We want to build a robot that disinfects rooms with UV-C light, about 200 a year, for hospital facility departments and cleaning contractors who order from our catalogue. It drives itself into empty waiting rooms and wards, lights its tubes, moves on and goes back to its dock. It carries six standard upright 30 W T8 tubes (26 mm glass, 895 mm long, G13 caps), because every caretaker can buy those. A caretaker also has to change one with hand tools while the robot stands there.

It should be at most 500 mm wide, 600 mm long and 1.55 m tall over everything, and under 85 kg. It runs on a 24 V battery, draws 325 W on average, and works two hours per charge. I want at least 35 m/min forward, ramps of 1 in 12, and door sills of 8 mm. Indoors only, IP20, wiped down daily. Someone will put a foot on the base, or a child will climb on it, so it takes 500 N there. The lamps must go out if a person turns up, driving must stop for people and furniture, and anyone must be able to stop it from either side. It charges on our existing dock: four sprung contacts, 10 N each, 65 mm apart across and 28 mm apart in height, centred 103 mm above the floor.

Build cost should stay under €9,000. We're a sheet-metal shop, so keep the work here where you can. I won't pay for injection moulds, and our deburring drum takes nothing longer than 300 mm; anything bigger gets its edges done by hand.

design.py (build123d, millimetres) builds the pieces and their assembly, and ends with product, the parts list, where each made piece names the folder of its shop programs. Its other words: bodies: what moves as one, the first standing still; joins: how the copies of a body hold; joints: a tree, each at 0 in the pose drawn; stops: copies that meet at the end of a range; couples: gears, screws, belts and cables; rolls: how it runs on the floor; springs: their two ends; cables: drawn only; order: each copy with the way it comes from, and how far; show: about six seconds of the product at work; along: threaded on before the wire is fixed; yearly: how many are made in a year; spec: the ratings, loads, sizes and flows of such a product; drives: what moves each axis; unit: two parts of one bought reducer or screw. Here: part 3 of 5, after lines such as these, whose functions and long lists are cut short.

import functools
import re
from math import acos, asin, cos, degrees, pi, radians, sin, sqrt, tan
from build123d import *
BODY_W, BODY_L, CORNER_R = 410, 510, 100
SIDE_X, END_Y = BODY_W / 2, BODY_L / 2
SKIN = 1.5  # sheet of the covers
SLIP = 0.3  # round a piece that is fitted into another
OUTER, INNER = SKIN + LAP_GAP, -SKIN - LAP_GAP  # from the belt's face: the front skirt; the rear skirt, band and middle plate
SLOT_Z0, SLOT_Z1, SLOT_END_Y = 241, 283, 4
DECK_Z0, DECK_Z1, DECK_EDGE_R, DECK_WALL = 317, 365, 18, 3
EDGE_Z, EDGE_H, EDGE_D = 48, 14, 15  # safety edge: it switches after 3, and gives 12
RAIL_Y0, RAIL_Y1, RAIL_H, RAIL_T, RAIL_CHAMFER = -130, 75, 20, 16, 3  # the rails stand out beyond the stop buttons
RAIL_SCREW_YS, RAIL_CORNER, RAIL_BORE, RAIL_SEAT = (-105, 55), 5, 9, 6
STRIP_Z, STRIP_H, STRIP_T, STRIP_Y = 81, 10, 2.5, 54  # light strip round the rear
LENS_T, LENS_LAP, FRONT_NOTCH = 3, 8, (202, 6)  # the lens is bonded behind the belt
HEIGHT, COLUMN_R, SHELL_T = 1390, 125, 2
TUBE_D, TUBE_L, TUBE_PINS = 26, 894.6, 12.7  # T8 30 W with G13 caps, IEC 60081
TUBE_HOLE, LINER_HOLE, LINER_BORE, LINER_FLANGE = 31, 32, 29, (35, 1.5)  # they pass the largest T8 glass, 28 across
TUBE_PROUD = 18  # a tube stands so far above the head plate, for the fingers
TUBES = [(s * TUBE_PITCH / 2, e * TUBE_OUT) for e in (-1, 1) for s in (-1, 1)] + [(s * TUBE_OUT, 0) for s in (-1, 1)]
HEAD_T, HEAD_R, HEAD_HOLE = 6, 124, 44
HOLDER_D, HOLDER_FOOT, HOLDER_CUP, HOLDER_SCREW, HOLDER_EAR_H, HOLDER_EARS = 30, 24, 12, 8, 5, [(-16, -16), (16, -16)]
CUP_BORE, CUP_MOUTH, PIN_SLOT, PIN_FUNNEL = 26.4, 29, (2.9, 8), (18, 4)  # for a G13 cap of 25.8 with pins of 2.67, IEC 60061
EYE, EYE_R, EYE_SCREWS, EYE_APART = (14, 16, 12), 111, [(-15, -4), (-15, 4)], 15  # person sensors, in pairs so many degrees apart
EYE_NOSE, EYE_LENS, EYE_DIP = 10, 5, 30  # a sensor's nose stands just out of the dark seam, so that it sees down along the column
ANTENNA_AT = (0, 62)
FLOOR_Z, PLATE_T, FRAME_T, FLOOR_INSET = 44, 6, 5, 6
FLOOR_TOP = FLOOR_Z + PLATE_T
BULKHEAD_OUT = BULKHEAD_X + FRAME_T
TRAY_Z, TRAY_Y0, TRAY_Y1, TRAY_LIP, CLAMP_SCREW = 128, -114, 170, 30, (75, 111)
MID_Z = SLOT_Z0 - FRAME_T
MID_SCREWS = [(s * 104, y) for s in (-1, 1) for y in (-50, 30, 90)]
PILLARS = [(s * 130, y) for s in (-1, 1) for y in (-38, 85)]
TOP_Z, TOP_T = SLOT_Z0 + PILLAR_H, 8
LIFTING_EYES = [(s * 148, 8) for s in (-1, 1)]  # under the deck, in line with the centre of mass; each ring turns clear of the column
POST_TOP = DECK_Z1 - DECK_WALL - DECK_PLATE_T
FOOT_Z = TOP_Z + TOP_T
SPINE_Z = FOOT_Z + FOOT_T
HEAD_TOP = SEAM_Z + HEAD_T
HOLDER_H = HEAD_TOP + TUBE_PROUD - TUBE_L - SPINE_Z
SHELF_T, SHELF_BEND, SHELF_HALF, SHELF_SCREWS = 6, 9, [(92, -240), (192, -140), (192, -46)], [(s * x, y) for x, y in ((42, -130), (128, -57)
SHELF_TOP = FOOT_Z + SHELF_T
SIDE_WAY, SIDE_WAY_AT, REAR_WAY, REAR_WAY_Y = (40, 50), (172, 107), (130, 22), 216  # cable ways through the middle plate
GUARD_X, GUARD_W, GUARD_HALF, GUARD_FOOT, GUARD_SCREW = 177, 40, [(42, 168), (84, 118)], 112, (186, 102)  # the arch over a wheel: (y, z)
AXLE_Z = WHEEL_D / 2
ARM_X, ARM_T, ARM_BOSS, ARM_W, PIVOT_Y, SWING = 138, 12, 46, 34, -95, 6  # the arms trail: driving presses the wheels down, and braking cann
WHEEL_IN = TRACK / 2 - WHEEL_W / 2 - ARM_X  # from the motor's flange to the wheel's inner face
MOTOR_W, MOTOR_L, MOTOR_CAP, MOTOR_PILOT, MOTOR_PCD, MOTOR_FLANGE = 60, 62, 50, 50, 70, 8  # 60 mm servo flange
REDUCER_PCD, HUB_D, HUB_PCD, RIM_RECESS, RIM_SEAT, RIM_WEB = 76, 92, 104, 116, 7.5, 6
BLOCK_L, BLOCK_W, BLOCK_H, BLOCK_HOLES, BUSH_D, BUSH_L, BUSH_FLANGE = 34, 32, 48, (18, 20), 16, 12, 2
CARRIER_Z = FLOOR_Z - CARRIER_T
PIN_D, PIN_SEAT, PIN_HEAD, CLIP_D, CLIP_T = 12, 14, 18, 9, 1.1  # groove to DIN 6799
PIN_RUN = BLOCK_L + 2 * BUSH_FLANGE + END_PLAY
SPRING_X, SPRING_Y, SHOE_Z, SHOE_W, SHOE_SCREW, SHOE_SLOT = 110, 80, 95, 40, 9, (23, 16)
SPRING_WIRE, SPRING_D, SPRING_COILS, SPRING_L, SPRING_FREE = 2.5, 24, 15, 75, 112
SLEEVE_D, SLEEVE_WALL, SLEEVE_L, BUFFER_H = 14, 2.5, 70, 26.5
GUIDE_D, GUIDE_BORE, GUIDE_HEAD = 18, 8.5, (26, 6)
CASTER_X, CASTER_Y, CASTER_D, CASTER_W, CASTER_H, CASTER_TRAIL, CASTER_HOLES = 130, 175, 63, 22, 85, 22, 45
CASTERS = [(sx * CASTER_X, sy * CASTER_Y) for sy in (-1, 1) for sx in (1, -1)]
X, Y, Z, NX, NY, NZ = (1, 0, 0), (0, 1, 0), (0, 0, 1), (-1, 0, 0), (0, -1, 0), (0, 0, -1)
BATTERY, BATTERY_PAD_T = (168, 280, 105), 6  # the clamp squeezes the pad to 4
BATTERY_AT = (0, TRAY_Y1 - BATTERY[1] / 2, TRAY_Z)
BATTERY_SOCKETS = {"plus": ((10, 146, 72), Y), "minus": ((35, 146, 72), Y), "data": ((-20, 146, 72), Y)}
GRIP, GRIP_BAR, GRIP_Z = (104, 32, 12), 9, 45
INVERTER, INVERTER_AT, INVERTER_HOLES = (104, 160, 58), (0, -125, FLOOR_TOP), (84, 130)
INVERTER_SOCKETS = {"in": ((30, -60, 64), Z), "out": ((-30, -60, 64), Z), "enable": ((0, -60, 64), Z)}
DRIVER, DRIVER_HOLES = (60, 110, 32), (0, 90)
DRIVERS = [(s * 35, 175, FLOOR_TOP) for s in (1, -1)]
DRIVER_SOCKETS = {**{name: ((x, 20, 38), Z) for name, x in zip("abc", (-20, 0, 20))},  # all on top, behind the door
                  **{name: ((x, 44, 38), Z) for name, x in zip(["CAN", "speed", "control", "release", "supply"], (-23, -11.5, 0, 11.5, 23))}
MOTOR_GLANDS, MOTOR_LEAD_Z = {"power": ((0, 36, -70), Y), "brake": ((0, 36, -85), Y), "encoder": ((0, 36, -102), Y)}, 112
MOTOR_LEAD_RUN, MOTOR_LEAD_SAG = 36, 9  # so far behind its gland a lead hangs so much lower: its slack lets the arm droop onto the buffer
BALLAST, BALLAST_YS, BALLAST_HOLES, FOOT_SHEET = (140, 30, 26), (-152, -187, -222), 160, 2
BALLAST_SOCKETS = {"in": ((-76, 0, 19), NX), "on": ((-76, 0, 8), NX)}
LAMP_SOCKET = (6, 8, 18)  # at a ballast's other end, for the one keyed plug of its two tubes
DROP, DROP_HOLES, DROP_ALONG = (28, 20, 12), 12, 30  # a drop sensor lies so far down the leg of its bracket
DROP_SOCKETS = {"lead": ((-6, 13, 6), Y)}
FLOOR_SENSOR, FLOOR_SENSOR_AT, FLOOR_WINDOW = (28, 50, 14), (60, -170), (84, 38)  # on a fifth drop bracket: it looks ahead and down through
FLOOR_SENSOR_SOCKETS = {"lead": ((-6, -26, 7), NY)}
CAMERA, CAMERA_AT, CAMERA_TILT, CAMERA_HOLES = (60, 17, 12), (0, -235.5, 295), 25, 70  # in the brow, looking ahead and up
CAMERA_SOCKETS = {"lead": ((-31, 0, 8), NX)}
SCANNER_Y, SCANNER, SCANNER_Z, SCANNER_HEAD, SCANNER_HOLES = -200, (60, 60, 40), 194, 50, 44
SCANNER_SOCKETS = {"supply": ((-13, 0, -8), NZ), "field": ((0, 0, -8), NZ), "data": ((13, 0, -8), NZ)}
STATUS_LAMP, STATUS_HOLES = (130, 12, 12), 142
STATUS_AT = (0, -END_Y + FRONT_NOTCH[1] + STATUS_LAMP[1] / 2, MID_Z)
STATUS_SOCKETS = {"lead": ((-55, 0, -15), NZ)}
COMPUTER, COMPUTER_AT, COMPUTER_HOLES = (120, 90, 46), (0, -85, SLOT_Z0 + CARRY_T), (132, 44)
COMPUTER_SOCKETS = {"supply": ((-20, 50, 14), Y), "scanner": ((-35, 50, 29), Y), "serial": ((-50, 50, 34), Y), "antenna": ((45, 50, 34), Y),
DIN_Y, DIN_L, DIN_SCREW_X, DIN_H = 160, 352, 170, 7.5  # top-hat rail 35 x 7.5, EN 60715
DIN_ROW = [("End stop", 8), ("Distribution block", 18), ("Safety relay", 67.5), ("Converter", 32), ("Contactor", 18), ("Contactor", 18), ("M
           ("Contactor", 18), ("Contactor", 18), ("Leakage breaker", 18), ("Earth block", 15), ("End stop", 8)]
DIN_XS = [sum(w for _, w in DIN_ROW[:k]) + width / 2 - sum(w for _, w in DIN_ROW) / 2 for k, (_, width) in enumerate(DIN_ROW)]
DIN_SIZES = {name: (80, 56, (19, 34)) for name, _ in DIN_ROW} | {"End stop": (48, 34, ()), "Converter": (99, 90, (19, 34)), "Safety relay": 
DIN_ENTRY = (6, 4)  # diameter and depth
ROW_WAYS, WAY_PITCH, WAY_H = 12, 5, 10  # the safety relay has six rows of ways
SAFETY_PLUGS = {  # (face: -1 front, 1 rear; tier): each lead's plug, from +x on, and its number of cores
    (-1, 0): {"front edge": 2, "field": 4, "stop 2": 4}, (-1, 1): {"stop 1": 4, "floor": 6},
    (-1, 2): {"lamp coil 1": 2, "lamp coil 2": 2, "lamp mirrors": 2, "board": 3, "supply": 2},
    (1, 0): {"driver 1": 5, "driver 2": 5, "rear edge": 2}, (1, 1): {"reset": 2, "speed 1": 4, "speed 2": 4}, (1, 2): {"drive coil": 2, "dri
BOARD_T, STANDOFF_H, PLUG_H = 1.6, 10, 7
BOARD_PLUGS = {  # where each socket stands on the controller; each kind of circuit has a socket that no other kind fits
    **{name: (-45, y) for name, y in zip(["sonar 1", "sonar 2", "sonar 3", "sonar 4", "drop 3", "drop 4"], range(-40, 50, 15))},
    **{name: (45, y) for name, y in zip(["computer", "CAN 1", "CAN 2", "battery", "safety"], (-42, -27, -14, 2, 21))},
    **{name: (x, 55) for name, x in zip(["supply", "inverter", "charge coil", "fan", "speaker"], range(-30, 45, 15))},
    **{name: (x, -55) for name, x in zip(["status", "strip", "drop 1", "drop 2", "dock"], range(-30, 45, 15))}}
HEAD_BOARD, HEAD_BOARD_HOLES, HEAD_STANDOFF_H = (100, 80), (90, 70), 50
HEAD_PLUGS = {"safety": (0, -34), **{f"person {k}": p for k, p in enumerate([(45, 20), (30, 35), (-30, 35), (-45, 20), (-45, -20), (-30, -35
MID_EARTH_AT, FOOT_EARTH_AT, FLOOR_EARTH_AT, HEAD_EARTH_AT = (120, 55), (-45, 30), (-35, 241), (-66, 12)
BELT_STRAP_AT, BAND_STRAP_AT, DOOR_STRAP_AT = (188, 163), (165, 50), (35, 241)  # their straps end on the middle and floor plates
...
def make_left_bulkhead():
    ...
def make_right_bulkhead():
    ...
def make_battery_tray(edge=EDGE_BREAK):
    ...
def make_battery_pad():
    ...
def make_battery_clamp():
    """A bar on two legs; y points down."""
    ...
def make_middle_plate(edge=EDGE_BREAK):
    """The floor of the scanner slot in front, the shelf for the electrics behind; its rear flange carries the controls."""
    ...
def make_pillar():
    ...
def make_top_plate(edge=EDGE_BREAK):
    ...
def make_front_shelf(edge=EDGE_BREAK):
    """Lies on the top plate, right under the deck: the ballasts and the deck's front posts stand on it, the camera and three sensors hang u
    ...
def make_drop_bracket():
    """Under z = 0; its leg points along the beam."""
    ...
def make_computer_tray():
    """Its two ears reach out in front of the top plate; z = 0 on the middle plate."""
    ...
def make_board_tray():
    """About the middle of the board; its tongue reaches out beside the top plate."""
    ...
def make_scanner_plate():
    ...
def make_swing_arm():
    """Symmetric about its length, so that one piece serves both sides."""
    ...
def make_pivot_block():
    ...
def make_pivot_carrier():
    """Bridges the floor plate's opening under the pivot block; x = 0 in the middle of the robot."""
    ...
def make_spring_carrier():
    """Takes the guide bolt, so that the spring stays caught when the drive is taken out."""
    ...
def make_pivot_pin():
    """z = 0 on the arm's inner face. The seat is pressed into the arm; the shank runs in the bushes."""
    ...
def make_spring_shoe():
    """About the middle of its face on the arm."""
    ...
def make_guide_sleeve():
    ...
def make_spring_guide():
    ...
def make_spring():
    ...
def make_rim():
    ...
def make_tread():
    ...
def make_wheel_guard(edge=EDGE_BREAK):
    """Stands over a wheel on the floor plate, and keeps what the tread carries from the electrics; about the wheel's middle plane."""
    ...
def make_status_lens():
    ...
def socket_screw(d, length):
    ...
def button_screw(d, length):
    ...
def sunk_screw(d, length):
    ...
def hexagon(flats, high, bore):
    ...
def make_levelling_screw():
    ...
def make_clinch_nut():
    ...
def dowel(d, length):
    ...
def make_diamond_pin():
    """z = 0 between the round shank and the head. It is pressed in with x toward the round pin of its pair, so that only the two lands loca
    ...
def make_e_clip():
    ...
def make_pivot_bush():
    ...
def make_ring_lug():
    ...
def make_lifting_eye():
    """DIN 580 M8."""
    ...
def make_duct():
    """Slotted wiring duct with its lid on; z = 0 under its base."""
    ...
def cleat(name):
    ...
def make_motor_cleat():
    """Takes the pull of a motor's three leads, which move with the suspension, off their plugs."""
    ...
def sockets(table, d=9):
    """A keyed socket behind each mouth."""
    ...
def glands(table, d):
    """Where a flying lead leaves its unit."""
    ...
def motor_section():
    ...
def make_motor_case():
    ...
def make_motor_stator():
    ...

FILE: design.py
def make_motor_rotor():
    with BuildPart() as rotor:
        add(turned((0, -104), (4, -104), (4, -53), (6, -53), (6, -45), (14, -45), (14, -17), (9.5, -17), (9.5, -9), (7.5, -9), (7.5, 3), (7, 3), (7, 29.5), (6.5, 30), (0, 30)))
        with Locations((6.5, 0, 21)):
            Box(5, 5, 16)  # key 5 x 5, DIN 6885
    return rotor.part


def make_brake():
    with BuildPart() as brake:
        add(turned((6, -86), (24, -86), (24, -MOTOR_L), (6, -MOTOR_L), (6, -64), (20, -64), (20, -68.2), (6, -68.2)))
    return brake.part


def make_encoder():
    with BuildPart() as encoder:
        add(turned((0, -108), (19, -108), (19, -86), (17, -86), (17, -106), (0, -106)))
        with Locations((14, 0, -103)):
            Box(6, 8, 6)  # read head
    return encoder.part


def make_motor_cap():
    with BuildPart() as cap:
        extrude(Plane.XY.offset(-MOTOR_L) * motor_section(), -MOTOR_CAP)
        chamfer(cap.edges().group_by(Axis.Z)[0], 1.5)
        glands(MOTOR_GLANDS, 10)
        with Locations((0, 0, -MOTOR_L)):
            Hole(26, MOTOR_CAP - 2)
    return cap.part


def make_reducer_housing():
    """Fixed to the arm; the ring gear of both planetary stages."""
    with BuildPart() as housing:
        add(turned((13, ARM_T - 3), (MOTOR_PILOT / 2 - 0.5, ARM_T - 3), (MOTOR_PILOT / 2 - 0.015, ARM_T - 2.5), (MOTOR_PILOT / 2 - 0.015, ARM_T), (44, ARM_T), (44, 20),
                   (32, 20), (32, 26), (30, 26), (30, 51), (25, 51), (25, 32), (13, 32)))
        holes(from_below(ring(REDUCER_PCD, 4), ARM_T), 5, 8)
    return housing.part


def make_reducer_sun():
    with BuildPart() as sun:
        add(turned((7, 10), (12.9, 10), (12.9, 31), (3, 31), (3, 41), (0, 41), (0, 30), (7, 30)))
        with Locations((6.5, 0, 20)):
            Box(5.2, 5, 20, mode=Mode.SUBTRACT)
    return sun.part


def make_reducer_hub():
    """The planet carrier, and the hub that it turns."""
    seat, pilot = WHEEL_IN + RIM_SEAT, HUB_D / 2 - 0.02
    with BuildPart() as hub:
        add(turned((39, seat - 6), (57, seat - 6), (57, seat), (pilot, seat), (pilot, 55), (pilot - 1, 56), (0, 56), (0, 41.5), (4, 41.5), (4, 33), (24, 33), (24, 52), (37, 52), (37, 47), (39, 47)))
        holes(from_above(ring(HUB_PCD, 8), seat), 4, 6)
    return hub.part


def make_caster_plate():
    """z = 0 on the floor."""
    with BuildPart() as plate:
        with BuildSketch(Plane.XY.offset(CASTER_H)):
            RectangleRounded(60, 60, 6)
            circles(grid(CASTER_HOLES, CASTER_HOLES), CLEAR[6])
        extrude(amount=-2.5)
        add(turned((0, 68), (9, 68), (9, 70), (5, 70), (5, 76), (21, 76), (22, 78), (22, CASTER_H - 2.5), (0, CASTER_H - 2.5)))  # ball race and king pin
    return plate.part


def make_caster_fork():
    axle = (-CASTER_TRAIL, CASTER_D / 2)
    with BuildPart() as fork:
        with BuildSketch(Plane.YZ):
            Polygon((18, 72), (-18, 72), (axle[0] - 9, axle[1] + 2), (axle[0] - 4, axle[1] - 8), (axle[0] + 7, axle[1] - 7), (15, 58), align=None)
        extrude(amount=CASTER_W / 2 + 3, both=True)
        Box(CASTER_W + 1, 100, 2 * 70.1, mode=Mode.SUBTRACT)
        add(turned((0, 70.1), (23, 70.1), (23, 73), (21, 75.9), (0, 75.9)))
        Hole(5.05)
        with Locations(at((0, *axle), X)):
            Cylinder(4, CASTER_W + 12)
    return fork.part


def make_caster_wheel():
    with BuildPart() as wheel:
        Cylinder(CASTER_D / 2, CASTER_W)
        fillet(wheel.edges().filter_by(GeomType.CIRCLE), 5)
        add([sleeve(44, 18, z, z + 3) for z in (-CASTER_W / 2, CASTER_W / 2 - 3)], mode=Mode.SUBTRACT)
        Cylinder(7, CASTER_W + 0.8)
        Hole(4.03)
    return wheel.part

# ================================================================ Bought: electrics (about the middle of the underside)
def case(size, corner=3):
    with BuildPart() as box:
        with BuildSketch():
            RectangleRounded(*size[:2], corner)
        extrude(amount=size[2])
    return box.part


def feet(pattern, d=CLEAR[4]):
    """A sheet foot with screw holes."""
    with BuildPart() as foot:
        with BuildSketch():
            RectangleRounded(pattern[0] + 12, pattern[1] + 12, 2)
            circles(grid(*pattern), d)
        extrude(amount=FOOT_SHEET)
    return foot.part


def fins(size, count, y=0):
    """Cooling grooves along y in a case's top."""
    with Locations((0, y, size[2])):
        with GridLocations(size[0] / (count + 2), 1, count, 1):
            Box(size[0] / (count + 2) / 2, size[1] / 2, 5, align=DOWN, mode=Mode.SUBTRACT)


def make_battery():
    with BuildPart() as battery:
        add(case(BATTERY, 6))
        chamfer(battery.edges().group_by(Axis.Z)[-1], 2)
        sockets(BATTERY_SOCKETS, 14)
        with BuildSketch(Plane.XY.offset(GRIP_Z)):  # a bow for four fingers
            with Locations((0, BATTERY[1] / 2)):
                RectangleRounded(GRIP[0], 2 * GRIP[1], GRIP_BAR + 6)
                RectangleRounded(GRIP[0] - 2 * GRIP_BAR, 2 * (GRIP[1] - GRIP_BAR), 6, mode=Mode.SUBTRACT)
        extrude(amount=GRIP[2] / 2, both=True)
    return battery.part


def make_inverter():
    with BuildPart() as inverter:
        add(case(INVERTER))
        fins(INVERTER, 9)
        sockets(INVERTER_SOCKETS, 16)
        holes(from_below(grid(*INVERTER_HOLES), 0), 4, 9)
    return inverter.part


def make_motor_driver():
    with BuildPart() as driver:
        add(case(DRIVER))
        fins(DRIVER, 7, -20)
        sockets(DRIVER_SOCKETS, 10)
        holes(from_below(grid(*DRIVER_HOLES), 0), 4, 9)
    return driver.part


def make_ballast():
    with BuildPart() as ballast:
        add(case(BALLAST))
        add(feet((BALLAST_HOLES, 0)))
        sockets(BALLAST_SOCKETS, 8)
        with Locations((BALLAST[0] / 2 + LAMP_SOCKET[0] / 2, 0, LOOM_LIFT)):
            Box(*LAMP_SOCKET)
    return ballast.part


def make_drop_sensor():
    """It looks along x."""
    with BuildPart() as sensor:
        add(case(DROP, 2))
        sockets(DROP_SOCKETS, 6)
        with Locations(at((DROP[0] / 2, 0, DROP[2] / 2), X)):
            Cylinder(4, 1.5, align=UP)
        holes(from_below(grid(0, DROP_HOLES), 0), 3, 8)
    return sensor.part


def make_floor_sensor():
    """It looks along x."""
    with BuildPart() as sensor:
        add(case(FLOOR_SENSOR, 2))
        sockets(FLOOR_SENSOR_SOCKETS, 8)
        holes([at((FLOOR_SENSOR[0] / 2, y, FLOOR_SENSOR[2] / 2), X) for y in (-14, 0, 14)], 8, 0.6)  # lens between two emitters
        holes(from_below(grid(0, DROP_HOLES), 0), 3, 8)
    return sensor.part


def make_depth_camera():
    """It looks along z."""
    with BuildPart() as camera:
        add(case(CAMERA, 4))
        add(feet((CAMERA_HOLES, 0), CLEAR[3]))
        sockets(CAMERA_SOCKETS, 6)
        holes(from_above([(x, 0) for x in (-18, 0, 18)], CAMERA[2]), 6, 0.6)  # lenses and projector
    return camera.part


def make_scanner_base():
    with BuildPart() as base:
        add(case(SCANNER, 6))
        with Locations((0, 0, SCANNER[2])):
            Cylinder(SCANNER_HEAD / 2, SLOT_Z0 + 2 - SCANNER_Z - SCANNER[2], align=UP)
        sockets(SCANNER_SOCKETS, 10)
        holes(from_below(grid(SCANNER_HOLES, SCANNER_HOLES), 0), 4, 9)
    return base.part


def make_scanner_window():
    high = SLOT_Z1 - SLOT_Z0 - 4
    return turned((0, 0), (SCANNER_HEAD / 2, 0), (SCANNER_HEAD / 2 - 1.5, high - 2), (SCANNER_HEAD / 2 - 3, high), (0, high))


def make_status_lamp():
    """It hangs under z = 0."""
    with BuildPart() as lamp:
        Box(*STATUS_LAMP, align=DOWN)
        with Locations((0, 0, -FOOT_SHEET)):
            add(feet((STATUS_HOLES, 0), CLEAR[3]))
        sockets(STATUS_SOCKETS, 6)
    return lamp.part


def make_computer():
    with BuildPart() as computer:
        add(case(COMPUTER))
        fins(COMPUTER, 13)
        add(feet(COMPUTER_HOLES))
        sockets(COMPUTER_SOCKETS, 10)
    return computer.part


def make_din_rail():
    with BuildPart() as rail:
        with BuildSketch(Plane.YZ):
            Polygon((0, 0), (13.5, 0), (13.5, DIN_H - 1), (17.5, DIN_H - 1), (17.5, DIN_H), (12.5, DIN_H), (12.5, 1), (0, 1), align=None)
            mirror(about=Plane.YZ)
        extrude(amount=DIN_L / 2, both=True)
        holes(from_above(grid(2 * DIN_SCREW_X, 0), 1), CLEAR[4])
    return rail.part


def din_device(name):
    """Hooked under both lips of the rail; z = 0 on the rail's underside."""
    width, (depth, high, tiers) = dict(DIN_ROW)[name], DIN_SIZES[name]
    with BuildPart() as device:
        with BuildSketch(Plane.YZ):
            Polygon((0, DIN_H), (17.5, DIN_H), (17.5, DIN_H - 1), (16.8, DIN_H - 1), (16.8, 3), (depth / 2, 3), (depth / 2, 0.75 * high), (22.5, 0.75 * high), (22.5, high), (0, high), align=None)
            mirror(about=Plane.YZ)
        extrude(amount=width / 2, both=True)
        if name == "Safety relay":  # a coded socket for each lead, with a way for each core
            cores = {plug: count for row in SAFETY_PLUGS.values() for plug, count in row.items()}
            for plug, socket in safety_sockets().items():
                with Locations(at(*socket, X)):
                    Box(cores[plug] * WAY_PITCH - 1, WAY_H, DIN_ENTRY[1], align=UP, mode=Mode.SUBTRACT)
            ways = [(k - (ROW_WAYS - 1) / 2) * WAY_PITCH for k in range(ROW_WAYS)]
            holes([at((x, face * depth / 2, tiers[tier]), Y) for x in ways for face, tier in SAFETY_PLUGS], 2, 2 * DIN_ENTRY[1])
        elif tiers:
            holes(from_above([(x, s * (depth / 2 - 8)) for x in din_columns(width) for s in SIDES], 0.75 * high), 5, 4)  # terminal screws
            holes([at((x, s * depth / 2, z), Y) for x in din_columns(width) for s in SIDES for z in tiers], *DIN_ENTRY)
            with Locations((0, 0, high)):
                Box(width - 8, 14, 3, align=UP)
    return device.part


def make_stop_button():
    """The collar and switch; z = 0 on the panel's outer face."""
    return turned((0, -STOP_DEPTH), (9, -STOP_DEPTH), (9, -14), (11, -14), (11, 0), (15, 0), (15, 2), (13, 4), (0, 4))


def make_stop_head():
    return turned((0, 4), (8, 4), (8, 8), (16, 8), (16, 11), (14, 14), (8, 15.5), (0, 16))


def panel_part(face):
    """A 16 mm button or socket; z = 0 on the panel's outer face."""
    return turned((0, -BUTTON_DEPTH), (6, -BUTTON_DEPTH), (6, -12), (BUTTON_D / 2, -12), (BUTTON_D / 2, 0), (9.5, 0), (9.5, 1.2), (8.5, 2), (6, 2), (6, face), (0, face))


def make_sonar():
    with BuildPart() as sonar:
        add(turned((0, -SONAR_DEPTH), (SONAR_D / 2 - 1, -SONAR_DEPTH), (SONAR_D / 2, 1 - SONAR_DEPTH), (SONAR_D / 2, 1.2), (SONAR_D / 2 + 1, 1.2), (SONAR_D / 2 + 1, 2), (6, 2), (6, 1.6), (0, 1.6)))
    return sonar.part


def make_sonar_sleeve():
    bore, outer = SONAR_D / 2 * (1 - RUBBER_GRIP), SONAR_HOLE / 2 * (1 + RUBBER_GRIP)
    return turned((bore, -5), (outer, -5), (outer, 0), (12, 0), (11.5, 1.2), (bore, 1.2))


def make_fan():
    """It lies under z = 0, as do filter, speaker and isolator."""
    with BuildPart() as fan:
        with BuildSketch():
            RectangleRounded(FAN, FAN, 4)
            circles([(0, 0)], FAN - 4)
            circles(grid(FAN_HOLES, FAN_HOLES), CLEAR[4])
        extrude(amount=-FAN_T)
        with Locations((0, 0, -FAN_T)):
            Cylinder(16, FAN_T - 3, align=UP)
            Box(FAN - 2, 4, 2, align=UP)
            Box(4, FAN - 2, 2, align=UP)
        with Locations(*[Rot(0, 0, 360 * k / 7) * Pos(25, 0, -12) * Rot(35, 0, 0) for k in range(7)]):
            Box(21, 16, 1.2)
        with Locations(at(*FAN_SOCKETS["lead"])):
            Box(6, 8, 5, align=DOWN)
    return fan.part


def make_fan_filter():
    with BuildPart() as frame:
        with BuildSketch():
            RectangleRounded(FAN, FAN, 4)
            circles(grid(FAN_HOLES, FAN_HOLES), CLEAR[4])
        extrude(amount=-FILTER_T)
        holes([Pos(0, 0, 0), Pos(0, 0, -FILTER_T)], FAN - 4, 1)  # the mat lies deeper than its frame
    return frame.part


def make_fan_guard():
    with BuildPart() as guard:
        with BuildSketch():
            for radius in range(FAN // 2 - 2, 8, -7):
                Circle(radius + 0.8)
                Circle(radius - 0.8, mode=Mode.SUBTRACT)
            for angle in (45, -45):
                Rectangle(FAN_HOLES * sqrt(2), 2, rotation=angle)
            with Locations(*grid(FAN_HOLES, FAN_HOLES)):
                Circle(4.2)
            circles(grid(FAN_HOLES, FAN_HOLES), CLEAR[4])
        extrude(amount=-GUARD_T)
    return guard.part


def make_speaker():
    with BuildPart() as speaker:
        add(turned((0, -SPEAKER_DEPTH), (11, -SPEAKER_DEPTH), (11, -11), (SPEAKER_D / 2, -SPEAKER_EAR), (SPEAKER_D / 2, 0), (17, 0), (6, -5), (0, -4)))
        with Locations(*from_above(grid(SPEAKER_HOLES - 3, 0), 0)):
            Box(13, 10, SPEAKER_EAR, align=DOWN)
        holes(from_above(grid(SPEAKER_HOLES, 0), 0), CLEAR[4])
    return speaker.part


def make_isolator():
    with BuildPart() as isolator:
        with Locations((0, 0, -30)):
            add(case((44, 40, 30), 4))
        Cylinder(11, FRAME_T + 1.5, align=UP)
        Box(10, 16, FRAME_T + 3.5, align=UP)  # the rocker stays inside the face of the door
        sockets(ISOLATOR_SOCKETS, 10)
        holes(from_above(grid(ISOLATOR_HOLES, 0), 0), 4, 10)
    return isolator.part


def stuck_on(out, t, z0, high, y0, y1, edge):
    """A strip that runs round one end of the base."""
    with BuildPart() as strip:
        extrude(Plane.XY.offset(z0) * plan(out + t), high)
        fillet(strip.edges().filter_by(Axis.Z, reverse=True), edge)
        extrude(plan(out), DECK_Z0, mode=Mode.SUBTRACT)
        with Locations((0, (y0 + y1) / 2, 0)):
            Box(2 * BODY_W, y1 - y0, DECK_Z0, align=UP, mode=Mode.INTERSECT)
    return strip.part


def make_front_safety_edge():
    return stuck_on(OUTER, EDGE_D, EDGE_Z, EDGE_H, -BODY_L, RAIL_Y0 - 2, 5)


def make_rear_safety_edge():
    return stuck_on(INNER, EDGE_D, EDGE_Z, EDGE_H, RAIL_Y1 + 2, BODY_L, 5)


def make_light_strip():
    return stuck_on(INNER, STRIP_T, STRIP_Z, STRIP_H, STRIP_Y, BODY_L, 1.5)


# ================================================================ Bought: lamps and head
def make_tube():
    glass, cap = TUBE_D / 2, TUBE_D / 2 - 0.5
    with BuildPart() as tube:
        add(turned((0, 0), (cap, 0), (cap, 14), (glass, 16), (glass, TUBE_L - 16), (cap, TUBE_L - 14), (cap, TUBE_L), (0, TUBE_L)))
        with Locations(*from_above(grid(TUBE_PINS, 0), TUBE_L), *from_below(grid(TUBE_PINS, 0), 0)):
            Cylinder(1.2, 7, align=UP)
    return tube.part


def pin_slot(length):
    """Under z = 0: the flanks of a vee turn the tube until its pins drop between the contacts."""
    (w, deep), (wide, vee) = PIN_SLOT, PIN_FUNNEL
    half = [(w / 2, -deep), (w / 2, -vee), (wide / 2, 0)]
    with BuildPart() as slot:
        with BuildSketch(Plane.YZ):
            Polygon(*half, *[(-y, z) for y, z in half[::-1]], align=None)
        extrude(amount=length / 2, both=True)
    return slot.part


def make_lower_holder():
    """A cup on a foot. Its mouth centres the tube's cap; the pin slot runs right across, and drains it."""
    foot, cup, top = HOLDER_FOOT / 2, HOLDER_D / 2, HOLDER_H + HOLDER_CUP
    with BuildPart() as holder:
        add(turned((0, 0), (foot, 0), (foot, HOLDER_H - 15), (cup, HOLDER_H - 12), (cup, top), (CUP_MOUTH / 2, top), (CUP_BORE / 2, top - 4), (CUP_BORE / 2, HOLDER_H), (0, HOLDER_H)))
        add(Pos(0, 0, HOLDER_H) * pin_slot(HOLDER_D), mode=Mode.SUBTRACT)
        glands(LOWER_HOLDER_GLANDS, 6)
        holes(from_below(grid(2 * HOLDER_SCREW, 0), 0), 3, 7)
    return holder.part


def make_upper_holder():
    """A cap over the tube's end, on two feet at z = 0; its sprung face presses on the tube."""
    cup, rim, top = HOLDER_D / 2, LINER_FLANGE[1], TUBE_PROUD + 13
    with BuildPart() as holder:
        with BuildSketch(Plane.XY.offset(rim)):
            for ear in HOLDER_EARS:
                SlotCenterPoint(Vector(ear) / 2, ear, 8)
        extrude(amount=HOLDER_EAR_H - rim)
        with Locations(*HOLDER_EARS):
            Cylinder(4, rim, align=UP)
        add(turned((0, rim), (cup, rim), (cup, TUBE_PROUD + 4), (11, TUBE_PROUD + 7), (11, top), (0, top)))
        add(turned((0, rim), (CUP_MOUTH / 2, rim), (CUP_BORE / 2, rim + 4), (CUP_BORE / 2, TUBE_PROUD), (0, TUBE_PROUD)), mode=Mode.SUBTRACT)
        sockets(UPPER_HOLDER_SOCKETS, 7)
        add(at((0, 0, TUBE_PROUD), NZ, X) * pin_slot(TUBE_PINS + 5), mode=Mode.SUBTRACT)
        holes(from_above(HOLDER_EARS, HOLDER_EAR_H), CLEAR[3], HOLDER_EAR_H)
    return holder.part


def make_person_sensor():
    """Its case and tail lie on the head plate, z = 0; its nose fills a notch in the plate's edge, and looks along x and down."""
    back, chin, high = -EYE[0] / 2, COLUMN_R - EYE_R, HEAD_T - SLIP
    brow = chin + high * tan(radians(EYE_DIP))
    with BuildPart() as sensor:
        add(case(EYE, 1.5))
        with BuildSketch():
            with Locations((EYE_SCREWS[0][0] - 4, 0)):
                RectangleRounded(4 - EYE_SCREWS[0][0], EYE[1], 2, align=(Align.MIN, Align.CENTER))
            circles(EYE_SCREWS, CLEAR[3])
        extrude(amount=FOOT_SHEET)
        with BuildSketch(Plane.XZ):
            Polygon((back, 0), (back, -high), (chin, -high), (brow, 0), align=None)
        extrude(amount=EYE_NOSE / 2, both=True)
        with Locations(Pos((chin + brow) / 2, 0, -high / 2) * Rot(0, 90 + EYE_DIP, 0)):
            Cylinder(EYE_LENS / 2, 1)
        sockets(EYE_SOCKETS, 5)
    return sensor.part


def make_antenna():
    return turned((0, -ANTENNA_STEM), (3.15, -ANTENNA_STEM), (3.15, 0), (7, 0), (7, 10), (5, 14), (4, 78), (2.5, 80), (0, 80))


# ================================================================ Assembly
def each(places, piece):
    return [place * piece for place in places]


def cleats(kind):
    return each([place for _, name, place in CLEATS if name == kind], cleat(kind))


def on_drives(*local):
    """The same places on the left drive, then on the right."""
    return [drive * place for drive in DRIVES for place in local]


def on_lamps(*local):
    return [lamp * place for lamp in LAMPS for place in local]


def on_brackets(*local):
    return [bracket * place for bracket in BRACKETS for place in local]


HERE = Location()
WHEELS = on_drives(Pos(0, 0, WHEEL_IN))
CASTER_AXLES = [(x, y - CASTER_TRAIL, CASTER_D / 2) for x, y in CASTERS]
DIN_PLACES = {name: [Pos(x, DIN_Y, SLOT_Z0) for x, (other, _) in zip(DIN_XS, DIN_ROW) if other == name] for name, _ in DIN_ROW}
FRAME_EARTHS = [Pos(*MID_EARTH_AT, SLOT_Z0), at((*FOOT_EARTH_AT, SPINE_Z), Z, Y), Pos(*FLOOR_EARTH_AT, FLOOR_TOP), Pos(*HEAD_EARTH_AT, HEAD_TOP),
                at((*BELT_STRAP_AT, SLOT_Z0), Z, Y), Pos(*BAND_STRAP_AT, SLOT_Z0), Pos(*DOOR_STRAP_AT, FLOOR_TOP)]
EARTH_LUGS = FRAME_EARTHS + EARTH_STUDS
SKIRT_GROMMETS = [at(*passage) * Pos(0, 0, SKIN) for passage in STRIP_LEADS.values()]
SCANNER_AT = Pos(0, SCANNER_Y, SCANNER_Z)
HEAD_BOARD_Z = HEAD_TOP + HEAD_STANDOFF_H
TOP_POST_H, FRONT_POST_H, REAR_POST_H = (POST_TOP - z for z in (FOOT_Z, SHELF_TOP, SLOT_Z0))
FAN_PLACE, SPEAKER_PLACE, ISOLATOR_PLACE = on_door(FAN_AT, -FILTER_T), at((*SPEAKER_AT, FLOOR_TOP), NZ, X), on_controls(ISOLATOR_AT, -FRAME_T)
# Each spacer sticks on the inner of two sheets: four on the rear skirt, two on the flange, six on the belt
LAP_SPACERS = (sunk(LOW_DOOR_SCREWS, SKIN - INNER) + sunk(REAR_RAIL_SCREWS, RAIL_SEAT + OUTER - INNER) + sunk(HIGH_DOOR_SCREWS, SKIN - INNER)
               + sunk(BELT_SCREWS, OUTER) + sunk(REAR_RAIL_SCREWS, RAIL_SEAT + OUTER))

# ================================================================ Cables
BEND = 3.3  # radius of a cable's bends, in diameters
POWER, RETURN, MAINS, EARTH, SIGNAL, LAMP_LEAD = "#b02018 plastic", "black rubber", "#e07818 plastic", "#86a820 plastic", "grey plastic", "white plastic"


def terminals(unit, places, table):
    """The sockets of each copy of a unit, by name, as places whose z points out of them."""
    return {" ".join(filter(None, (unit, f"{k}" * (len(places) > 1), f"{name}" * (len(table) > 1)))): place * at(*socket)
            for k, place in enumerate(places, 1) for name, socket in table.items()}


def rear_lead(depth):
    return {"lead": ((0, 0, -depth), NZ)}


def din_terminals(unit, index, entries):
    """entries: name -> (column, tier, face: -1 front, 1 rear)"""
    columns, (depth, _, tiers) = din_columns(DIN_ROW[index][1]), DIN_SIZES[DIN_ROW[index][0]]
    return terminals(unit, [Pos(DIN_XS[index], DIN_Y, SLOT_Z0)],
                     {name: ((columns[column], face * (depth / 2 - DIN_ENTRY[1]), tiers[tier]), (0, face, 0)) for name, (column, tier, face) in entries.items()})


TERMINALS = {
    **terminals("battery", [Pos(BATTERY_AT)], BATTERY_SOCKETS), **terminals("computer", [Pos(COMPUTER_AT)], COMPUTER_SOCKETS),
    **terminals("isolator", [ISOLATOR_PLACE], ISOLATOR_SOCKETS), **terminals("inverter", [Pos(INVERTER_AT)], INVERTER_SOCKETS),
    **terminals("driver", [Pos(p) for p in DRIVERS], DRIVER_SOCKETS), **terminals("motor", DRIVES, MOTOR_GLANDS), **terminals("ballast", BALLASTS, BALLAST_SOCKETS),
    **terminals("ballast", BALLASTS, {lane: ((BALLAST[0] / 2 + LAMP_SOCKET[0], 0, LOOM_LIFT + lane * LOOM_LANE), X) for lane in (-1.5, -0.5, 0.5, 1.5)}),
    **terminals("scanner", [SCANNER_AT], SCANNER_SOCKETS), **terminals("status lamp", [Pos(STATUS_AT)], STATUS_SOCKETS), **terminals("drop", DROPS, DROP_SOCKETS),
    **terminals("lower holder", on_lamps(Pos(0, 0, SPINE_Z)), LOWER_HOLDER_GLANDS), **terminals("upper holder", on_lamps(Pos(0, 0, HEAD_TOP)), UPPER_HOLDER_SOCKETS),
    **terminals("person", EYES, EYE_SOCKETS), **terminals("camera", [CAMERA_SEAT], CAMERA_SOCKETS), **terminals("antenna", [Pos(*ANTENNA_AT, HEAD_TOP)], rear_lead(ANTENNA_STEM)),
    **terminals("stop", STOPS, rear_lead(STOP_DEPTH)), **terminals("sonar", REAR_SONARS + CORNER_SONARS, rear_lead(SONAR_DEPTH)),
    **terminals("button", PANEL_PARTS[:2], rear_lead(BUTTON_DEPTH)), **terminals("charge socket", PANEL_PARTS[2:], rear_lead(BUTTON_DEPTH)),
    **terminals("fan", [FAN_PLACE], FAN_SOCKETS), **terminals("speaker", [SPEAKER_PLACE], rear_lead(SPEAKER_DEPTH)), **terminals("floor sensor", [FLOOR_SENSOR_SEAT], FLOOR_SENSOR_SOCKETS),
    **terminals("pad", PAD_LUGS, {"barrel": (LUG_BARREL, Z)}), **terminals("earth", EARTH_LUGS, {"barrel": (LUG_BARREL, Z)}), **terminals("", [HERE], STRIP_LEADS),
    **terminals("board", [BOARD_PLACE], {name: ((*p, BOARD_T + PLUG_H), Z) for name, p in BOARD_PLUGS.items()}),
    **terminals("head", [Pos(0, 0, HEAD_BOARD_Z)], {name: ((*p, BOARD_T + PLUG_H), Z) for name, p in HEAD_PLUGS.items()}),
    **din_terminals("24 V", 1, {"in": (1, 1, -1), "board": (0, 1, -1), "safety": (1, 0, -1), "scanner": (0, 0, -1)}),
    **terminals("safety", DIN_PLACES["Safety relay"], safety_sockets()),
    **din_terminals("converter", 3, {"in": (3, 0, -1), "out": (1, 1, -1)}),
    **din_terminals("drive", 4, {"in": (1, 0, -1), "out 1": (1, 1, -1), "out 2": (0, 1, -1), "coil": (0, 1, 1), "mirror": (1, 1, 1)}),
    **din_terminals("charge", 5, {"in": (1, 1, -1), "plus": (0, 0, -1), "coil": (0, 1, -1)}),
    **din_terminals("main fuse", 6, {"in": (1, 0, 1), "out": (0, 1, 1)}),
    **din_terminals("fuses", 7, {"plus": (3, 1, 1), "minus": (2, 0, 1), "drive": (0, 0, -1), "driver 1 return": (6, 1, -1), "driver 2 return": (3, 1, -1), "dock": (0, 1, -1),
                                 "socket": (0, 1, 1), "socket return": (1, 1, 1), "pad return": (5, 1, -1), "lamp": (7, 1, -1), "inverter return": (8, 1, -1),
                                 "converter": (1, 0, -1), "computer": (2, 0, -1)}),
    **din_terminals("lamp 1", 8, {"in": (0, 0, 1), "out": (0, 0, -1), "mirror": (1, 1, -1), "link": (1, 0, -1), "coil": (0, 1, -1)}),
    **din_terminals("lamp 2", 9, {"in": (0, 1, 1), "out": (1, 0, 1), "link": (1, 0, -1), "coil": (0, 1, -1)}),
    **din_terminals("breaker", 10, {"in": (1, 1, -1), "out": (1, 1, 1)}),
    **din_terminals("earth block", 11, {"1": (0, 0, -1), "2": (1, 1, -1), "3": (1, 0, -1), "4": (0, 1, -1)}),
}
for plug, apart in (("driver 1 supply", 5), ("driver 2 supply", 5), ("inverter in", 6), ("charge socket", 5), ("board dock", 8)):  # plugs for two single cores
    TERMINALS.update({f"{plug} {pole}": Pos(Vector(Y if plug == "board dock" else X) * s * apart / 2) * TERMINALS[plug] for pole, s in (("plus", -1), ("minus", 1))})
TERMINALS.update({f"button 2 {hand}": Pos(2.5 * s, 0, 0) * TERMINALS["button 2"] for hand, s in zip(("left", "right"), SIDES)})  # a contact for each driver


def lead(d, finish, start, end, moves):
    """A cable on the chassis. Each move runs to a new x, y or z (without a number, to that of the far terminal), or so far straight out (o)."""
    first, last = TERMINALS[start], TERMINALS[end]
    corners = [first.position]
    for move in moves.split():
        to = dict(re.findall(r"([xyzo])([-.\d]*)", move))
        corner = Vector(*(float(to[axis] or goal) if axis in to else now for axis, now, goal in zip("xyz", corners[-1], last.position)))
        corners.append(corner + first.z_axis.direction * float(to.get("o", 0)))
    ways = [(b - a).normalized() for a, b in zip(corners, corners[1:])]
    course = [(corners[0], ways[0])]
    for corner, before, after in zip(corners[1:], ways, ways[1:]):
        half = acos(before.dot(after)) / 2
        run, rise = BEND * d * tan(half), BEND * d * (1 / cos(half) - 1)
        course += [(corner - before * run, before), (corner + (after - before).normalized() * rise, (before + after).normalized()), (corner + after * run, after)]
    return {"d": d, "finish": finish, "through": [["chassis", list(p), list(way)] for p, way in [*course, (corners[-1], ways[-1])]]}


def motor_lead(d, finish, k, gland, port):
    """A motor's flying lead, which hangs in a slack bow, rises to its cleat under the battery tray and plugs into its driver from above."""
    a, b = TERMINALS[f"motor {k} {gland}"].position, TERMINALS[f"driver {k} {port}"].position
    arm, radius = ("left arm", "right arm")[k - 1], BEND * d
    level, knee = Vector(b.X, MOTOR_CLEAT_Y - CLEAT_L / 2, MOTOR_LEAD_Z), Vector(b.X, b.Y - radius, MOTOR_LEAD_Z - radius)
    belly = a + Vector(0, MOTOR_LEAD_RUN, -MOTOR_LEAD_SAG)
    bend = [(knee + Vector(0, sin(radians(t)), cos(radians(t))) * radius, (0, cos(radians(t)), -sin(radians(t)))) for t in (0, 45, 90)]
    return {"d": d, "finish": finish, "through": [[arm, list(a), Y], [arm, list(belly), Y], *[["chassis", list(p), way] for p, way in [(level, Y), *bend, (b, NZ)]]]}


def lamp_lead(k, end):
    """Two cores from a holder of tube k: down the spine, out under the top plate and over the shelf to its ballast, in its own lane of the loom."""
    (x, y), holder = TUBES[k - 1], f"{end} holder {k}"
    column = (1 if x > 0 else -1) if y else 0
    row = (1.5 if end == "lower" else 0.5) * (1 if (y or x) > 0 else -1)
    ballast, across, along = 2 - column, column * LOOM_LANE, row * LOOM_LANE
    gather = f"y{along}" if y else f"x{0.7 * x} x{0.45 * x}y{along}z{TERMINALS[holder].position.Z + 2 * LOOM_LANE}"  # a side tube's leads step over the others
    return lead(3, LAMP_LEAD, holder, f"ballast {ballast} {row}", f"{gather} x{across} z{TOP_Z - LOOM_LIFT + across} x{LOOM_X - across} z "
                f"y{BALLAST_YS[ballast - 1] + LOOM_SLANT} x{LOOM_X - across - LOOM_SLANT}y x")


def inverter_lead(finish, start, end, lane, duct_x, onward):
    """From the inverter through both feed cleats and the left duct, and up through the side way."""
    (across, d), side_x = CLEAT_SIZES["Feed cleat"][0][lane], SIDE_WAY_AT[0] - 2 + 6 * lane
    twist = f"y-70 y0z{FEED_Z} " if across else ""
    return lead(d, finish, start, end, f"z{150 - across} y{TRAY_FACE - MAINS_LIFT} z{FEED_Z - across} x{duct_x} {twist}y{FEED_Y + across} x{side_x} {onward}")


CABLES = [
    # Battery, main fuse, isolator and fuse block
    lead(5, POWER, "battery plus", "main fuse in", "y213 xz y"),
    lead(5, POWER, "main fuse out", "isolator in", "y213 z325 xy z"),
    lead(5, POWER, "isolator out", "fuses plus", "z325 xy213 z y"),
    lead(5, RETURN, "battery minus", "fuses minus", "y213 xz y"),
    # Drives, in single cores of 2.5 mm2
    lead(3.5, POWER, "fuses drive", "drive in", "y105 x y"),
    lead(3.5, POWER, "drive out 1", "driver 1 supply plus", "y100 z305 x160 y125 z105 y x z"),
    lead(3.5, RETURN, "fuses driver 1 return", "driver 1 supply minus", "y90 x120 y115 z250 x170 z100 x145 y x z"),
    lead(3.5, POWER, "drive out 2", "driver 2 supply plus", "y80 x-10 y105 z300 x-180 z200 y130 x-155 z100 y x-110 y245 x y z"),
    lead(3.5, RETURN, "fuses driver 2 return", "driver 2 supply minus", "y100 z250 x-170 y125 z100 x-145 y185 x y z"),
    *[motor_lead(d, RETURN, k, gland, port) for k, ports in ((1, "cba"), (2, "abc")) for (gland, d), port in zip({"power": 6, "brake": 3, "encoder": 4}.items(), ports)],
    # Charging
    lead(3, POWER, "fuses dock", "charge in", "y110 x y"),

    lead(3, POWER, "charge socket plus", "fuses socket", "y220 z250 x z y"),
    lead(3, RETURN, "charge socket minus", "fuses socket return", "y220 z295 x z y"),
    lead(3, POWER, "charge plus", "pad 1", "y105 z285 x-160 z220 x-100 y-120 z110 y-210 x z y"),
    lead(3, RETURN, "fuses pad return", "pad 3", "y70 x160 y90 z210 x100 y-120 z110 y-210 x z y"),
    lead(2, POWER, "board dock plus", "pad 2", "z285 x-160 y75 x-180 y90 z190 x-115 y-125 z y-210 x y"),
    lead(2, RETURN, "board dock minus", "pad 4", "z300 y95 x-160 z285 y110 z200 y85 x-110 y-125 z y-190 x y"),
    # Lamp supply: lamp leads have two cores, mains leads three, whose earth core goes on to the earth block beside the breaker
    inverter_lead(MAINS, "inverter out", "breaker in", 0, 119, "z x y"),
    inverter_lead(POWER, "inverter in plus", "fuses lamp", 1, 111, f"z{SLOT_Z0 + PAIR_LIFT} x z y"),
    inverter_lead(RETURN, "inverter in minus", "fuses inverter return", 2, 105, f"z{SLOT_Z0 + PAIR_LIFT} x z y"),
    lead(4, MAINS, "breaker out", "lamp 2 in", "y210 x y"),
    lead(4, MAINS, "lamp 2 out", "lamp 1 in", "y210 x y"),
    lead(5, MAINS, "lamp 1 out", "ballast 3 in", f"y{MAINS_YS[0]} x{MAINS_X} z y{MAINS_YS[1]} x{MAINS_END_X} y x"),
    lead(5, MAINS, "ballast 3 on", "ballast 2 in", "x-95 yz x"),
    lead(5, MAINS, "ballast 2 on", "ballast 1 in", "x-95 yz x"),
    *[lamp_lead(k, end) for k in range(1, len(TUBES) + 1) for end in ("lower", "upper")],
    # Earth leads to the four plates, and the straps of belt, band and door; the door's has a loop that lets it come away
    lead(3, EARTH, "earth 1", "earth block 1", "z280 x110 z x y"),
    lead(3, EARTH, "earth 2", "earth block 2", "z355 y20 x-15 z300 y100 x z y"),
    lead(3, EARTH, "earth 3", "earth block 3", "z80 x40 z105 y215 x155 y105 x180 z x y"),
    lead(3, EARTH, "earth 4", "earth block 4", "z1301 x-12 z295 y105 x z y"),
    lead(3, EARTH, "earth 8", "earth 5", "x165 y x z"),
    lead(3, EARTH, "earth 9", "earth 6", "x y z"),
    lead(3, EARTH, "earth 10", "earth 7", "y230 z200 xy z"),
    # Logic supplies and data, two cores or more
    lead(3.5, POWER, "fuses converter", "converter in", "y100 x y"),
    lead(3, POWER, "fuses computer", "computer supply", "y70 z285 x z y"),
    lead(3, POWER, "converter out", "24 V in", "y85 x-80 y105 x y"),
    lead(3, POWER, "24 V board", "board supply", "y100 z300 x y z"),
    lead(3, POWER, "24 V safety", "safety supply", "y100 x-165 y80 x-145 z y100 x y"),
    lead(3, POWER, "24 V scanner", "scanner supply", "y100 z280 x-180 z205 x-105 y z175 x z"),
    lead(4.5, SIGNAL, "computer scanner", "scanner data", "y-10 x10 y65 x180 y95 z200 x125 y-145 x z170 y z"),
    lead(3, SIGNAL, "camera", "computer camera", "x-100 y z260 x-80 z x"),
    lead(3, SIGNAL, "computer serial", "board computer", "y z305 x z"),
    lead(2.5, RETURN, "antenna", "computer antenna", "z1235 y14 z x y"),
    lead(3, SIGNAL, "battery data", "board battery", "y190 z230 y215 z305 y100 x y0 z285 y z"),
    lead(3, SIGNAL, "board CAN 1", "driver 1 CAN", "z290 y70 x-180 y95 z115 y135 x-150 y210 z135 x-130 z105 x-10 y240 x y z"),
    lead(3, SIGNAL, "board CAN 2", "driver 2 CAN", "z290 y105 x-175 z110 y140 x-150 y220 z130 x-130 y240 z80 x z100 y z"),
    # Safety circuit, contactor coils and brake release
    lead(3, SIGNAL, "stop 1", "safety stop 1", "x115 z305 y85 x z y"),
    lead(3, SIGNAL, "stop 2", "safety stop 2", "x-150 z285 y100 x z y"),
    lead(3, SIGNAL, "front edge", "safety front edge", "y-245 z100 x-105 y-120 z200 y90 x-160 z280 y70 x-55 z300 y90 z x y"),
    lead(3, SIGNAL, "rear edge", "safety rear edge", "y235 z75 x-145 z115 y110 x-175 z300 x-155 y220 x z y"),
    lead(3, SIGNAL, "scanner field", "safety field", "z170 x-110 z210 y100 x-175 z255 x z285 y80 z y"),
    lead(4, SIGNAL, "floor sensor", "safety floor", "x15 y-135 z270 x-45 z300 x-80 y80 z250 x z y"),
    lead(2.5, SIGNAL, "button 1", "safety reset", "y215 x-45 z x y"),
    lead(3, SIGNAL, "board safety", "safety board", "z x y"),
    lead(2.5, SIGNAL, "safety drive coil", "drive coil", "y220 x z y"),
    lead(2.5, SIGNAL, "drive mirror", "safety drive mirror", "y220 x z y"),
    lead(2.5, SIGNAL, "safety lamp coil 1", "lamp 1 coil", "y95 x-30 y115 x z y"),
    lead(2.5, SIGNAL, "safety lamp coil 2", "lamp 2 coil", "y95 z255 x70 z x y"),
    lead(2.5, SIGNAL, "lamp 1 mirror", "safety lamp mirrors", "y95 z250 x z y"),
    lead(2.5, SIGNAL, "lamp 1 link", "lamp 2 link", "y115 x y"),
    lead(3.5, SIGNAL, "safety driver 1", "driver 1 control", "y235 x-140 z295 y190 x-165 y120 z105 x-140 y215 x-20 y245 x y z"),
    lead(3.5, SIGNAL, "safety driver 2", "driver 2 control", "y220 x-160 z290 y125 z105 y x z"),
    lead(3, SIGNAL, "driver 1 speed", "safety speed 1", "z100 y240 x-10 y215 x-150 y135 z230 y115 x-175 z310 x-140 y220 x z y"),
    lead(3, SIGNAL, "driver 2 speed", "safety speed 2", "z105 y240 x-120 z130 x-140 z110 y120 x-160 z310 y230 x z y"),
    lead(2.5, SIGNAL, "button 2 left", "driver 1 release", "y x-10 z305 y125 x180 z100 x160 y x140 y240 x y z"),
    lead(2.5, SIGNAL, "button 2 right", "driver 2 release", "y215 x-180 y120 z230 y140 x-155 z115 y205 z135 x-125 z100 x z120 y240 z100 y z"),
    lead(2.5, SIGNAL, "board inverter", "inverter enable", "z275 x-135 y75 x-155 y95 x-175 z205 x-110 y z180 x z"),
    lead(2.5, SIGNAL, "board charge coil", "charge coil", "z x5 y105 x y"),
    lead(5, SIGNAL, "head safety", "safety head", "z1338 y-67 z1280 y-14 z305 x-145 y225 z340 x z y"),
    *[lead(2.5, SIGNAL, f"person {k}", f"head person {k}", "o10 z1335 xy z") for k in range(1, len(EYES) + 1)],
    # Sensors, lights, speaker, and the fan with a loop that lets the door come away
    lead(2.5, SIGNAL, "sonar 1", "board sonar 1", "y225 z335 y185 x-155 z305 y50 z280 x y z"),
    lead(2.5, SIGNAL, "sonar 2", "board sonar 2", "y200 z325 y180 z305 y105 x-95 y50 z280 x y z"),
    lead(2.5, SIGNAL, "sonar 3", "board sonar 3", "o10 z315 y135 z290 x65 y90 z255 x z275 y z"),
    lead(2.5, SIGNAL, "sonar 4", "board sonar 4", "o10 y195 x-185 y70 x-120 y50 z275 x y z"),
    lead(2.5, SIGNAL, "drop 1", "board drop 1", "o10 y-95 x-65 z275 x-85 z295 y-25 x-120 y x z"),
    lead(2.5, SIGNAL, "drop 2", "board drop 2", "o10 x-70 y-90 z280 x-90 z300 y x z"),
    lead(2.5, SIGNAL, "drop 3", "board drop 3", "o10 z205 y90 x165 z250 y65 x-25 z275 y45 x y z"),
    lead(2.5, SIGNAL, "drop 4", "board drop 4", "o10 x-185 y115 z280 y45 x y z"),
    lead(2.5, SIGNAL, "status lamp", "board status", "z210 x-115 y70 x-170 y90 z280 y x z"),
    lead(2.5, SIGNAL, "strip", "board strip", "y235 x115 z110 x140 y120 x160 z280 y x z"),
    lead(2.5, SIGNAL, "speaker", "board speaker", "z105 x-110 y-120 z195 y90 x-175 z300 x-150 y z280 x z"),
    lead(2.5, SIGNAL, "fan", "board fan", "x15 z135 x35 z230 x-15 y215 z310 y125 z290 y x z"),
]


if __name__ == "__main__":
    clinch_nut, nut, lug = make_clinch_nut(), hexagon(7, NUT_H, 4), make_ring_lug()
    assembly = Compound(children=[
        # Frame
        Pos(0, 0, FLOOR_Z) * make_floor_plate(),  # Floor plate-1
        *each(from_above(CASTERS, FLOOR_TOP), make_caster_cup()),  # Caster cup
        *each(from_above(CASTERS, CASTER_H), make_caster_lid()),  # Caster lid
        HERE * make_left_bulkhead(),  # Left bulkhead-1
        HERE * make_right_bulkhead(),  # Right bulkhead-1
        HERE * make_battery_tray(),  # Battery tray-1
        at((0, TRAY_Y0, TRAY_Z + 55), Y, X) * make_battery_pad(),  # Battery pad-1
        at((0, TRAY_Y1, CLAMP_SCREW[1]), Y, X) * make_battery_clamp(),  # Battery clamp-1
        *each(CLAMP_SCREWS, socket_screw(5, 10)),  # Clamp screw
        Pos(0, 0, MID_Z) * make_middle_plate(),  # Middle plate-1
        *each(from_above(MID_SCREWS, SLOT_Z0), socket_screw(5, 10)),  # Middle plate screw
        *each(from_above(PILLARS, SLOT_Z0), make_pillar()),  # Pillar
        *each(from_below(PILLARS, MID_Z) + from_above(PILLARS, FOOT_Z), socket_screw(8, 20)),  # Pillar screw
        Pos(0, 0, TOP_Z) * make_top_plate(),  # Top plate-1
        *each(from_above(LIFTING_EYES, FOOT_Z), make_lifting_eye()),  # Lifting eye
        *each([Pos(s * GUARD_X, 0, 0) * Rot(0, 0, 90 - 90 * s) for s in SIDES], make_wheel_guard()),  # Wheel guard
        *each(from_above(GUARD_SCREWS, FLOOR_TOP + SKIN), button_screw(4, 6)),  # Guard screw
        # Casters
        *each(from_above(CASTERS, 0), make_caster_plate()),  # Caster plate
        *each(from_above(CASTERS, 0), make_caster_fork()),  # Caster fork
        *each([at(axle, X) for axle in CASTER_AXLES], make_caster_wheel()),  # Caster wheel
        *each(from_below([p for caster in CASTERS for p in grid(CASTER_HOLES, CASTER_HOLES, caster)], CASTER_H - 2.5), button_screw(6, 10)),  # Caster screw
        # Drives
        *each(DRIVES, make_swing_arm()),  # Swing arm
        *each(on_drives(Pos(0, PIVOT_Y)), make_pivot_pin()),  # Pivot pin
        *each(on_drives(Pos(0, PIVOT_Y, -PIN_RUN - CLIP_T) * Rot(0, 0, -90)), make_e_clip()),  # Pivot clip
        *each(from_above(BLOCKS, FLOOR_Z), make_pivot_block()),  # Pivot block
        *each([at((x + s * BLOCK_L / 2, y, AXLE_Z), (s, 0, 0)) for x, y in BLOCKS for s in SIDES], make_pivot_bush()),  # Pivot bush
        *each(from_above(BLOCK_DOWELS, FLOOR_Z - 5), dowel(5, 12)),  # Block dowel
        *each(PIVOT_CARRIERS, make_pivot_carrier()),  # Pivot carrier
        *each(from_below(BLOCK_SCREWS, CARRIER_Z), button_screw(6, 20)),  # Block screw
        *each(SPRING_CARRIERS, make_spring_carrier()),  # Spring carrier
        *each(from_below(CARRIER_SCREWS, CARRIER_Z), sunk_screw(6, 14)),  # Carrier screw
        *each(from_above(CARRIER_DOWELS, FLOOR_Z - 7), dowel(5, 12)),  # Carrier dowel
        *each(from_below(BLOCK_DIAMONDS, FLOOR_Z) + CARRIER_DIAMONDS, make_diamond_pin()),  # Diamond pin
        *each(SHOES, make_spring_shoe()),  # Spring shoe
        *each(on_drives(*from_above(grid(0, 2 * SHOE_SCREW, (0, SPRING_Y)), ARM_T)), socket_screw(5, 18)),  # Shoe screw
        *each(from_above(SPRINGS, FLOOR_Z), sleeve(24, SLEEVE_D * (1 - RUBBER_GRIP), 0, BUFFER_H)),  # Buffer
        *each(from_above(SPRINGS, FLOOR_Z), make_guide_sleeve()),  # Guide sleeve
        *each(from_above(SPRINGS, SHOE_Z), make_spring()),  # Spring
        *each(from_above(SPRINGS, FLOOR_Z + SLEEVE_L), make_spring_guide()),  # Spring guide
        *each(from_above(SPRINGS, SHOE_Z + SPRING_L + GUIDE_HEAD[1]), socket_screw(8, 140)),  # Guide bolt
        *each(DRIVES, make_motor_case()),  # Motor case
        *each(DRIVES, make_motor_stator()),  # Motor stator
        *each(DRIVES, make_motor_rotor()),  # Motor rotor
        *each(DRIVES, sleeve(32, 15.04, -9, 0)),  # Motor front bearing
        *each(DRIVES, sleeve(22, 8.04, -60, -53)),  # Motor rear bearing
        *each(DRIVES, make_brake()),  # Brake
        *each(DRIVES, sleeve(38, 8, -68, -64.2)),  # Brake disc
        *each(DRIVES, make_encoder()),  # Encoder
        *each(DRIVES, turned((4, -99), (15, -99), (15, -98), (6, -98), (6, -92), (4, -92))),  # Encoder disc
        *each(DRIVES, make_motor_cap()),  # Motor cap
        *each(on_drives(*from_below(ring(MOTOR_PCD, 4, 45), -MOTOR_FLANGE)), socket_screw(5, 18)),  # Motor screw
        *each(DRIVES, make_reducer_housing()),  # Reducer housing
        *each(DRIVES, make_reducer_sun()),  # Reducer sun
        *each(DRIVES, make_reducer_hub()),  # Reducer hub
        *each(on_drives(Pos(0, 0, 26), Pos(0, 0, 37)), sleeve(68.9, 60, 0, 10)),  # Hub bearing inner ring
        *each(on_drives(Pos(0, 0, 26), Pos(0, 0, 37)), sleeve(78, 69, 0, 10)),  # Hub bearing outer ring
        *each(DRIVES, turned((32.05, 21), (39, 21), (39, 25), (37, 25), (37, 22.5), (34, 22.5), (33.5, 25), (32.05, 25))),  # Hub seal
        *each(on_drives(*from_below(ring(REDUCER_PCD, 4), 0)), socket_screw(5, 20)),  # Reducer screw
        *each(WHEELS, make_rim()),  # Rim
        *each(WHEELS, make_tread()),  # Tread
        *each(on_drives(*from_above(ring(HUB_PCD, 8), WHEEL_IN + RIM_SEAT + RIM_WEB)), socket_screw(4, 12)),  # Wheel screw
        # Electrics of the lower bay
        Pos(BATTERY_AT) * make_battery(),  # Battery-1
        Pos(INVERTER_AT) * make_inverter(),  # Inverter-1
        *each(map(Pos, DRIVERS), make_motor_driver()),  # Motor driver
        *each(from_below(FLOOR_UNIT_SCREWS, FLOOR_Z), button_screw(4, 12)),  # Floor screw
        SPEAKER_PLACE * make_speaker(),  # Speaker-1
        *each(from_above(SPEAKER_SCREWS, FLOOR_TOP + SPEAKER_EAR), button_screw(4, 10)),  # Speaker screw
        *each([at((s * BULKHEAD_OUT, *DUCT_AT), (s, 0, 0), Y) for s in SIDES], make_duct()),  # Duct
        # Cleats
        *cleats("Mains cleat"),  # Mains cleat
        *cleats("Feed cleat"),  # Feed cleat
        *cleats("Pair cleat"),  # Pair cleat
        *cleats("Loom cleat"),  # Loom cleat
        *cleats("Loom ring"),  # Loom ring
        *each(cleat_screws(), button_screw(4, 6)),  # Cleat screw
        *each(MOTOR_CLEATS, make_motor_cleat()),  # Motor cleat
        *each(MOTOR_CLEAT_SCREWS, sunk_screw(4, 12)),  # Motor cleat screw
        # Front shelf, camera, drop sensors and floor sensor
        HERE * make_front_shelf(),  # Front shelf-1
        *each(from_above(SHELF_SCREWS, SHELF_TOP), button_screw(4, 12)),  # Shelf screw
        *each(BALLASTS, make_ballast()),  # Ballast
        *each(BALLAST_SCREWS, button_screw(4, 6)),  # Ballast screw
        CAMERA_SEAT * make_depth_camera(),  # Depth camera-1
        *each(CAMERA_SCREWS, button_screw(3, 6)),  # Camera screw
        *each(DROP_BRACKETS, make_drop_bracket()),  # Drop bracket
        *each(DROP_FOOT_SCREWS, button_screw(3, 6)),  # Drop bracket screw
        *each(DROPS, make_drop_sensor()),  # Drop sensor
        FLOOR_SENSOR_SEAT * make_floor_sensor(),  # Floor sensor-1
        *each(DROP_SCREWS, button_screw(3, 8)),  # Drop sensor screw
        # Scanner and status light
        SCANNER_AT * make_scanner_base(),  # Scanner base-1
        Pos(0, SCANNER_Y, SLOT_Z0 + 2) * make_scanner_window(),  # Scanner window-1
        SCANNER_AT * Pos(0, 0, -FRAME_T) * make_scanner_plate(),  # Scanner plate-1
        *each(from_below(grid(SCANNER_HOLES, SCANNER_HOLES, (0, SCANNER_Y)), SCANNER_Z - FRAME_T), button_screw(4, 10)),  # Scanner screw
        *each(from_above(LEVELLING_SCREWS, SLOT_Z0), make_levelling_screw()),  # Levelling screw
        *each([p for z in (MID_Z, SCANNER_Z + NUT_H, SCANNER_Z - FRAME_T) for p in from_below(LEVELLING_SCREWS, z)], nut),  # Levelling nut
        Pos(STATUS_AT) * make_status_lamp(),  # Status lamp-1
        *each(from_below(grid(STATUS_HOLES, 0, STATUS_AT), MID_Z - FOOT_SHEET), button_screw(3, 6)),  # Status lamp screw
        at((0, SKIN + LENS_T - END_Y, SLOT_Z0), NY, X) * make_status_lens(),  # Status lens-1
        # Electrics on the middle plate
        Pos(0, 0, SLOT_Z0) * make_computer_tray(),  # Computer tray-1
        Pos(COMPUTER_AT) * make_computer(),  # Computer-1
        *each(from_above(COMPUTER_SCREWS, COMPUTER_AT[2] + FOOT_SHEET), button_screw(4, 6)),  # Unit screw
        BOARD_TRAY * make_board_tray(),  # Board tray-1
        *each(TRAY_SCREWS, button_screw(4, 10)),  # Tray screw
        Pos(0, DIN_Y, SLOT_Z0) * make_din_rail(),  # DIN rail-1
        *each(from_above(DIN_SCREWS, SLOT_Z0 + 1), button_screw(4, 6)),  # DIN rail screw
        *each(DIN_PLACES["End stop"], din_device("End stop")),  # End stop
        *each(DIN_PLACES["Converter"], din_device("Converter")),  # Converter
        *each(DIN_PLACES["Safety relay"], din_device("Safety relay")),  # Safety relay
        *each(DIN_PLACES["Contactor"], din_device("Contactor")),  # Contactor
        *each(DIN_PLACES["Distribution block"], din_device("Distribution block")),  # Distribution block
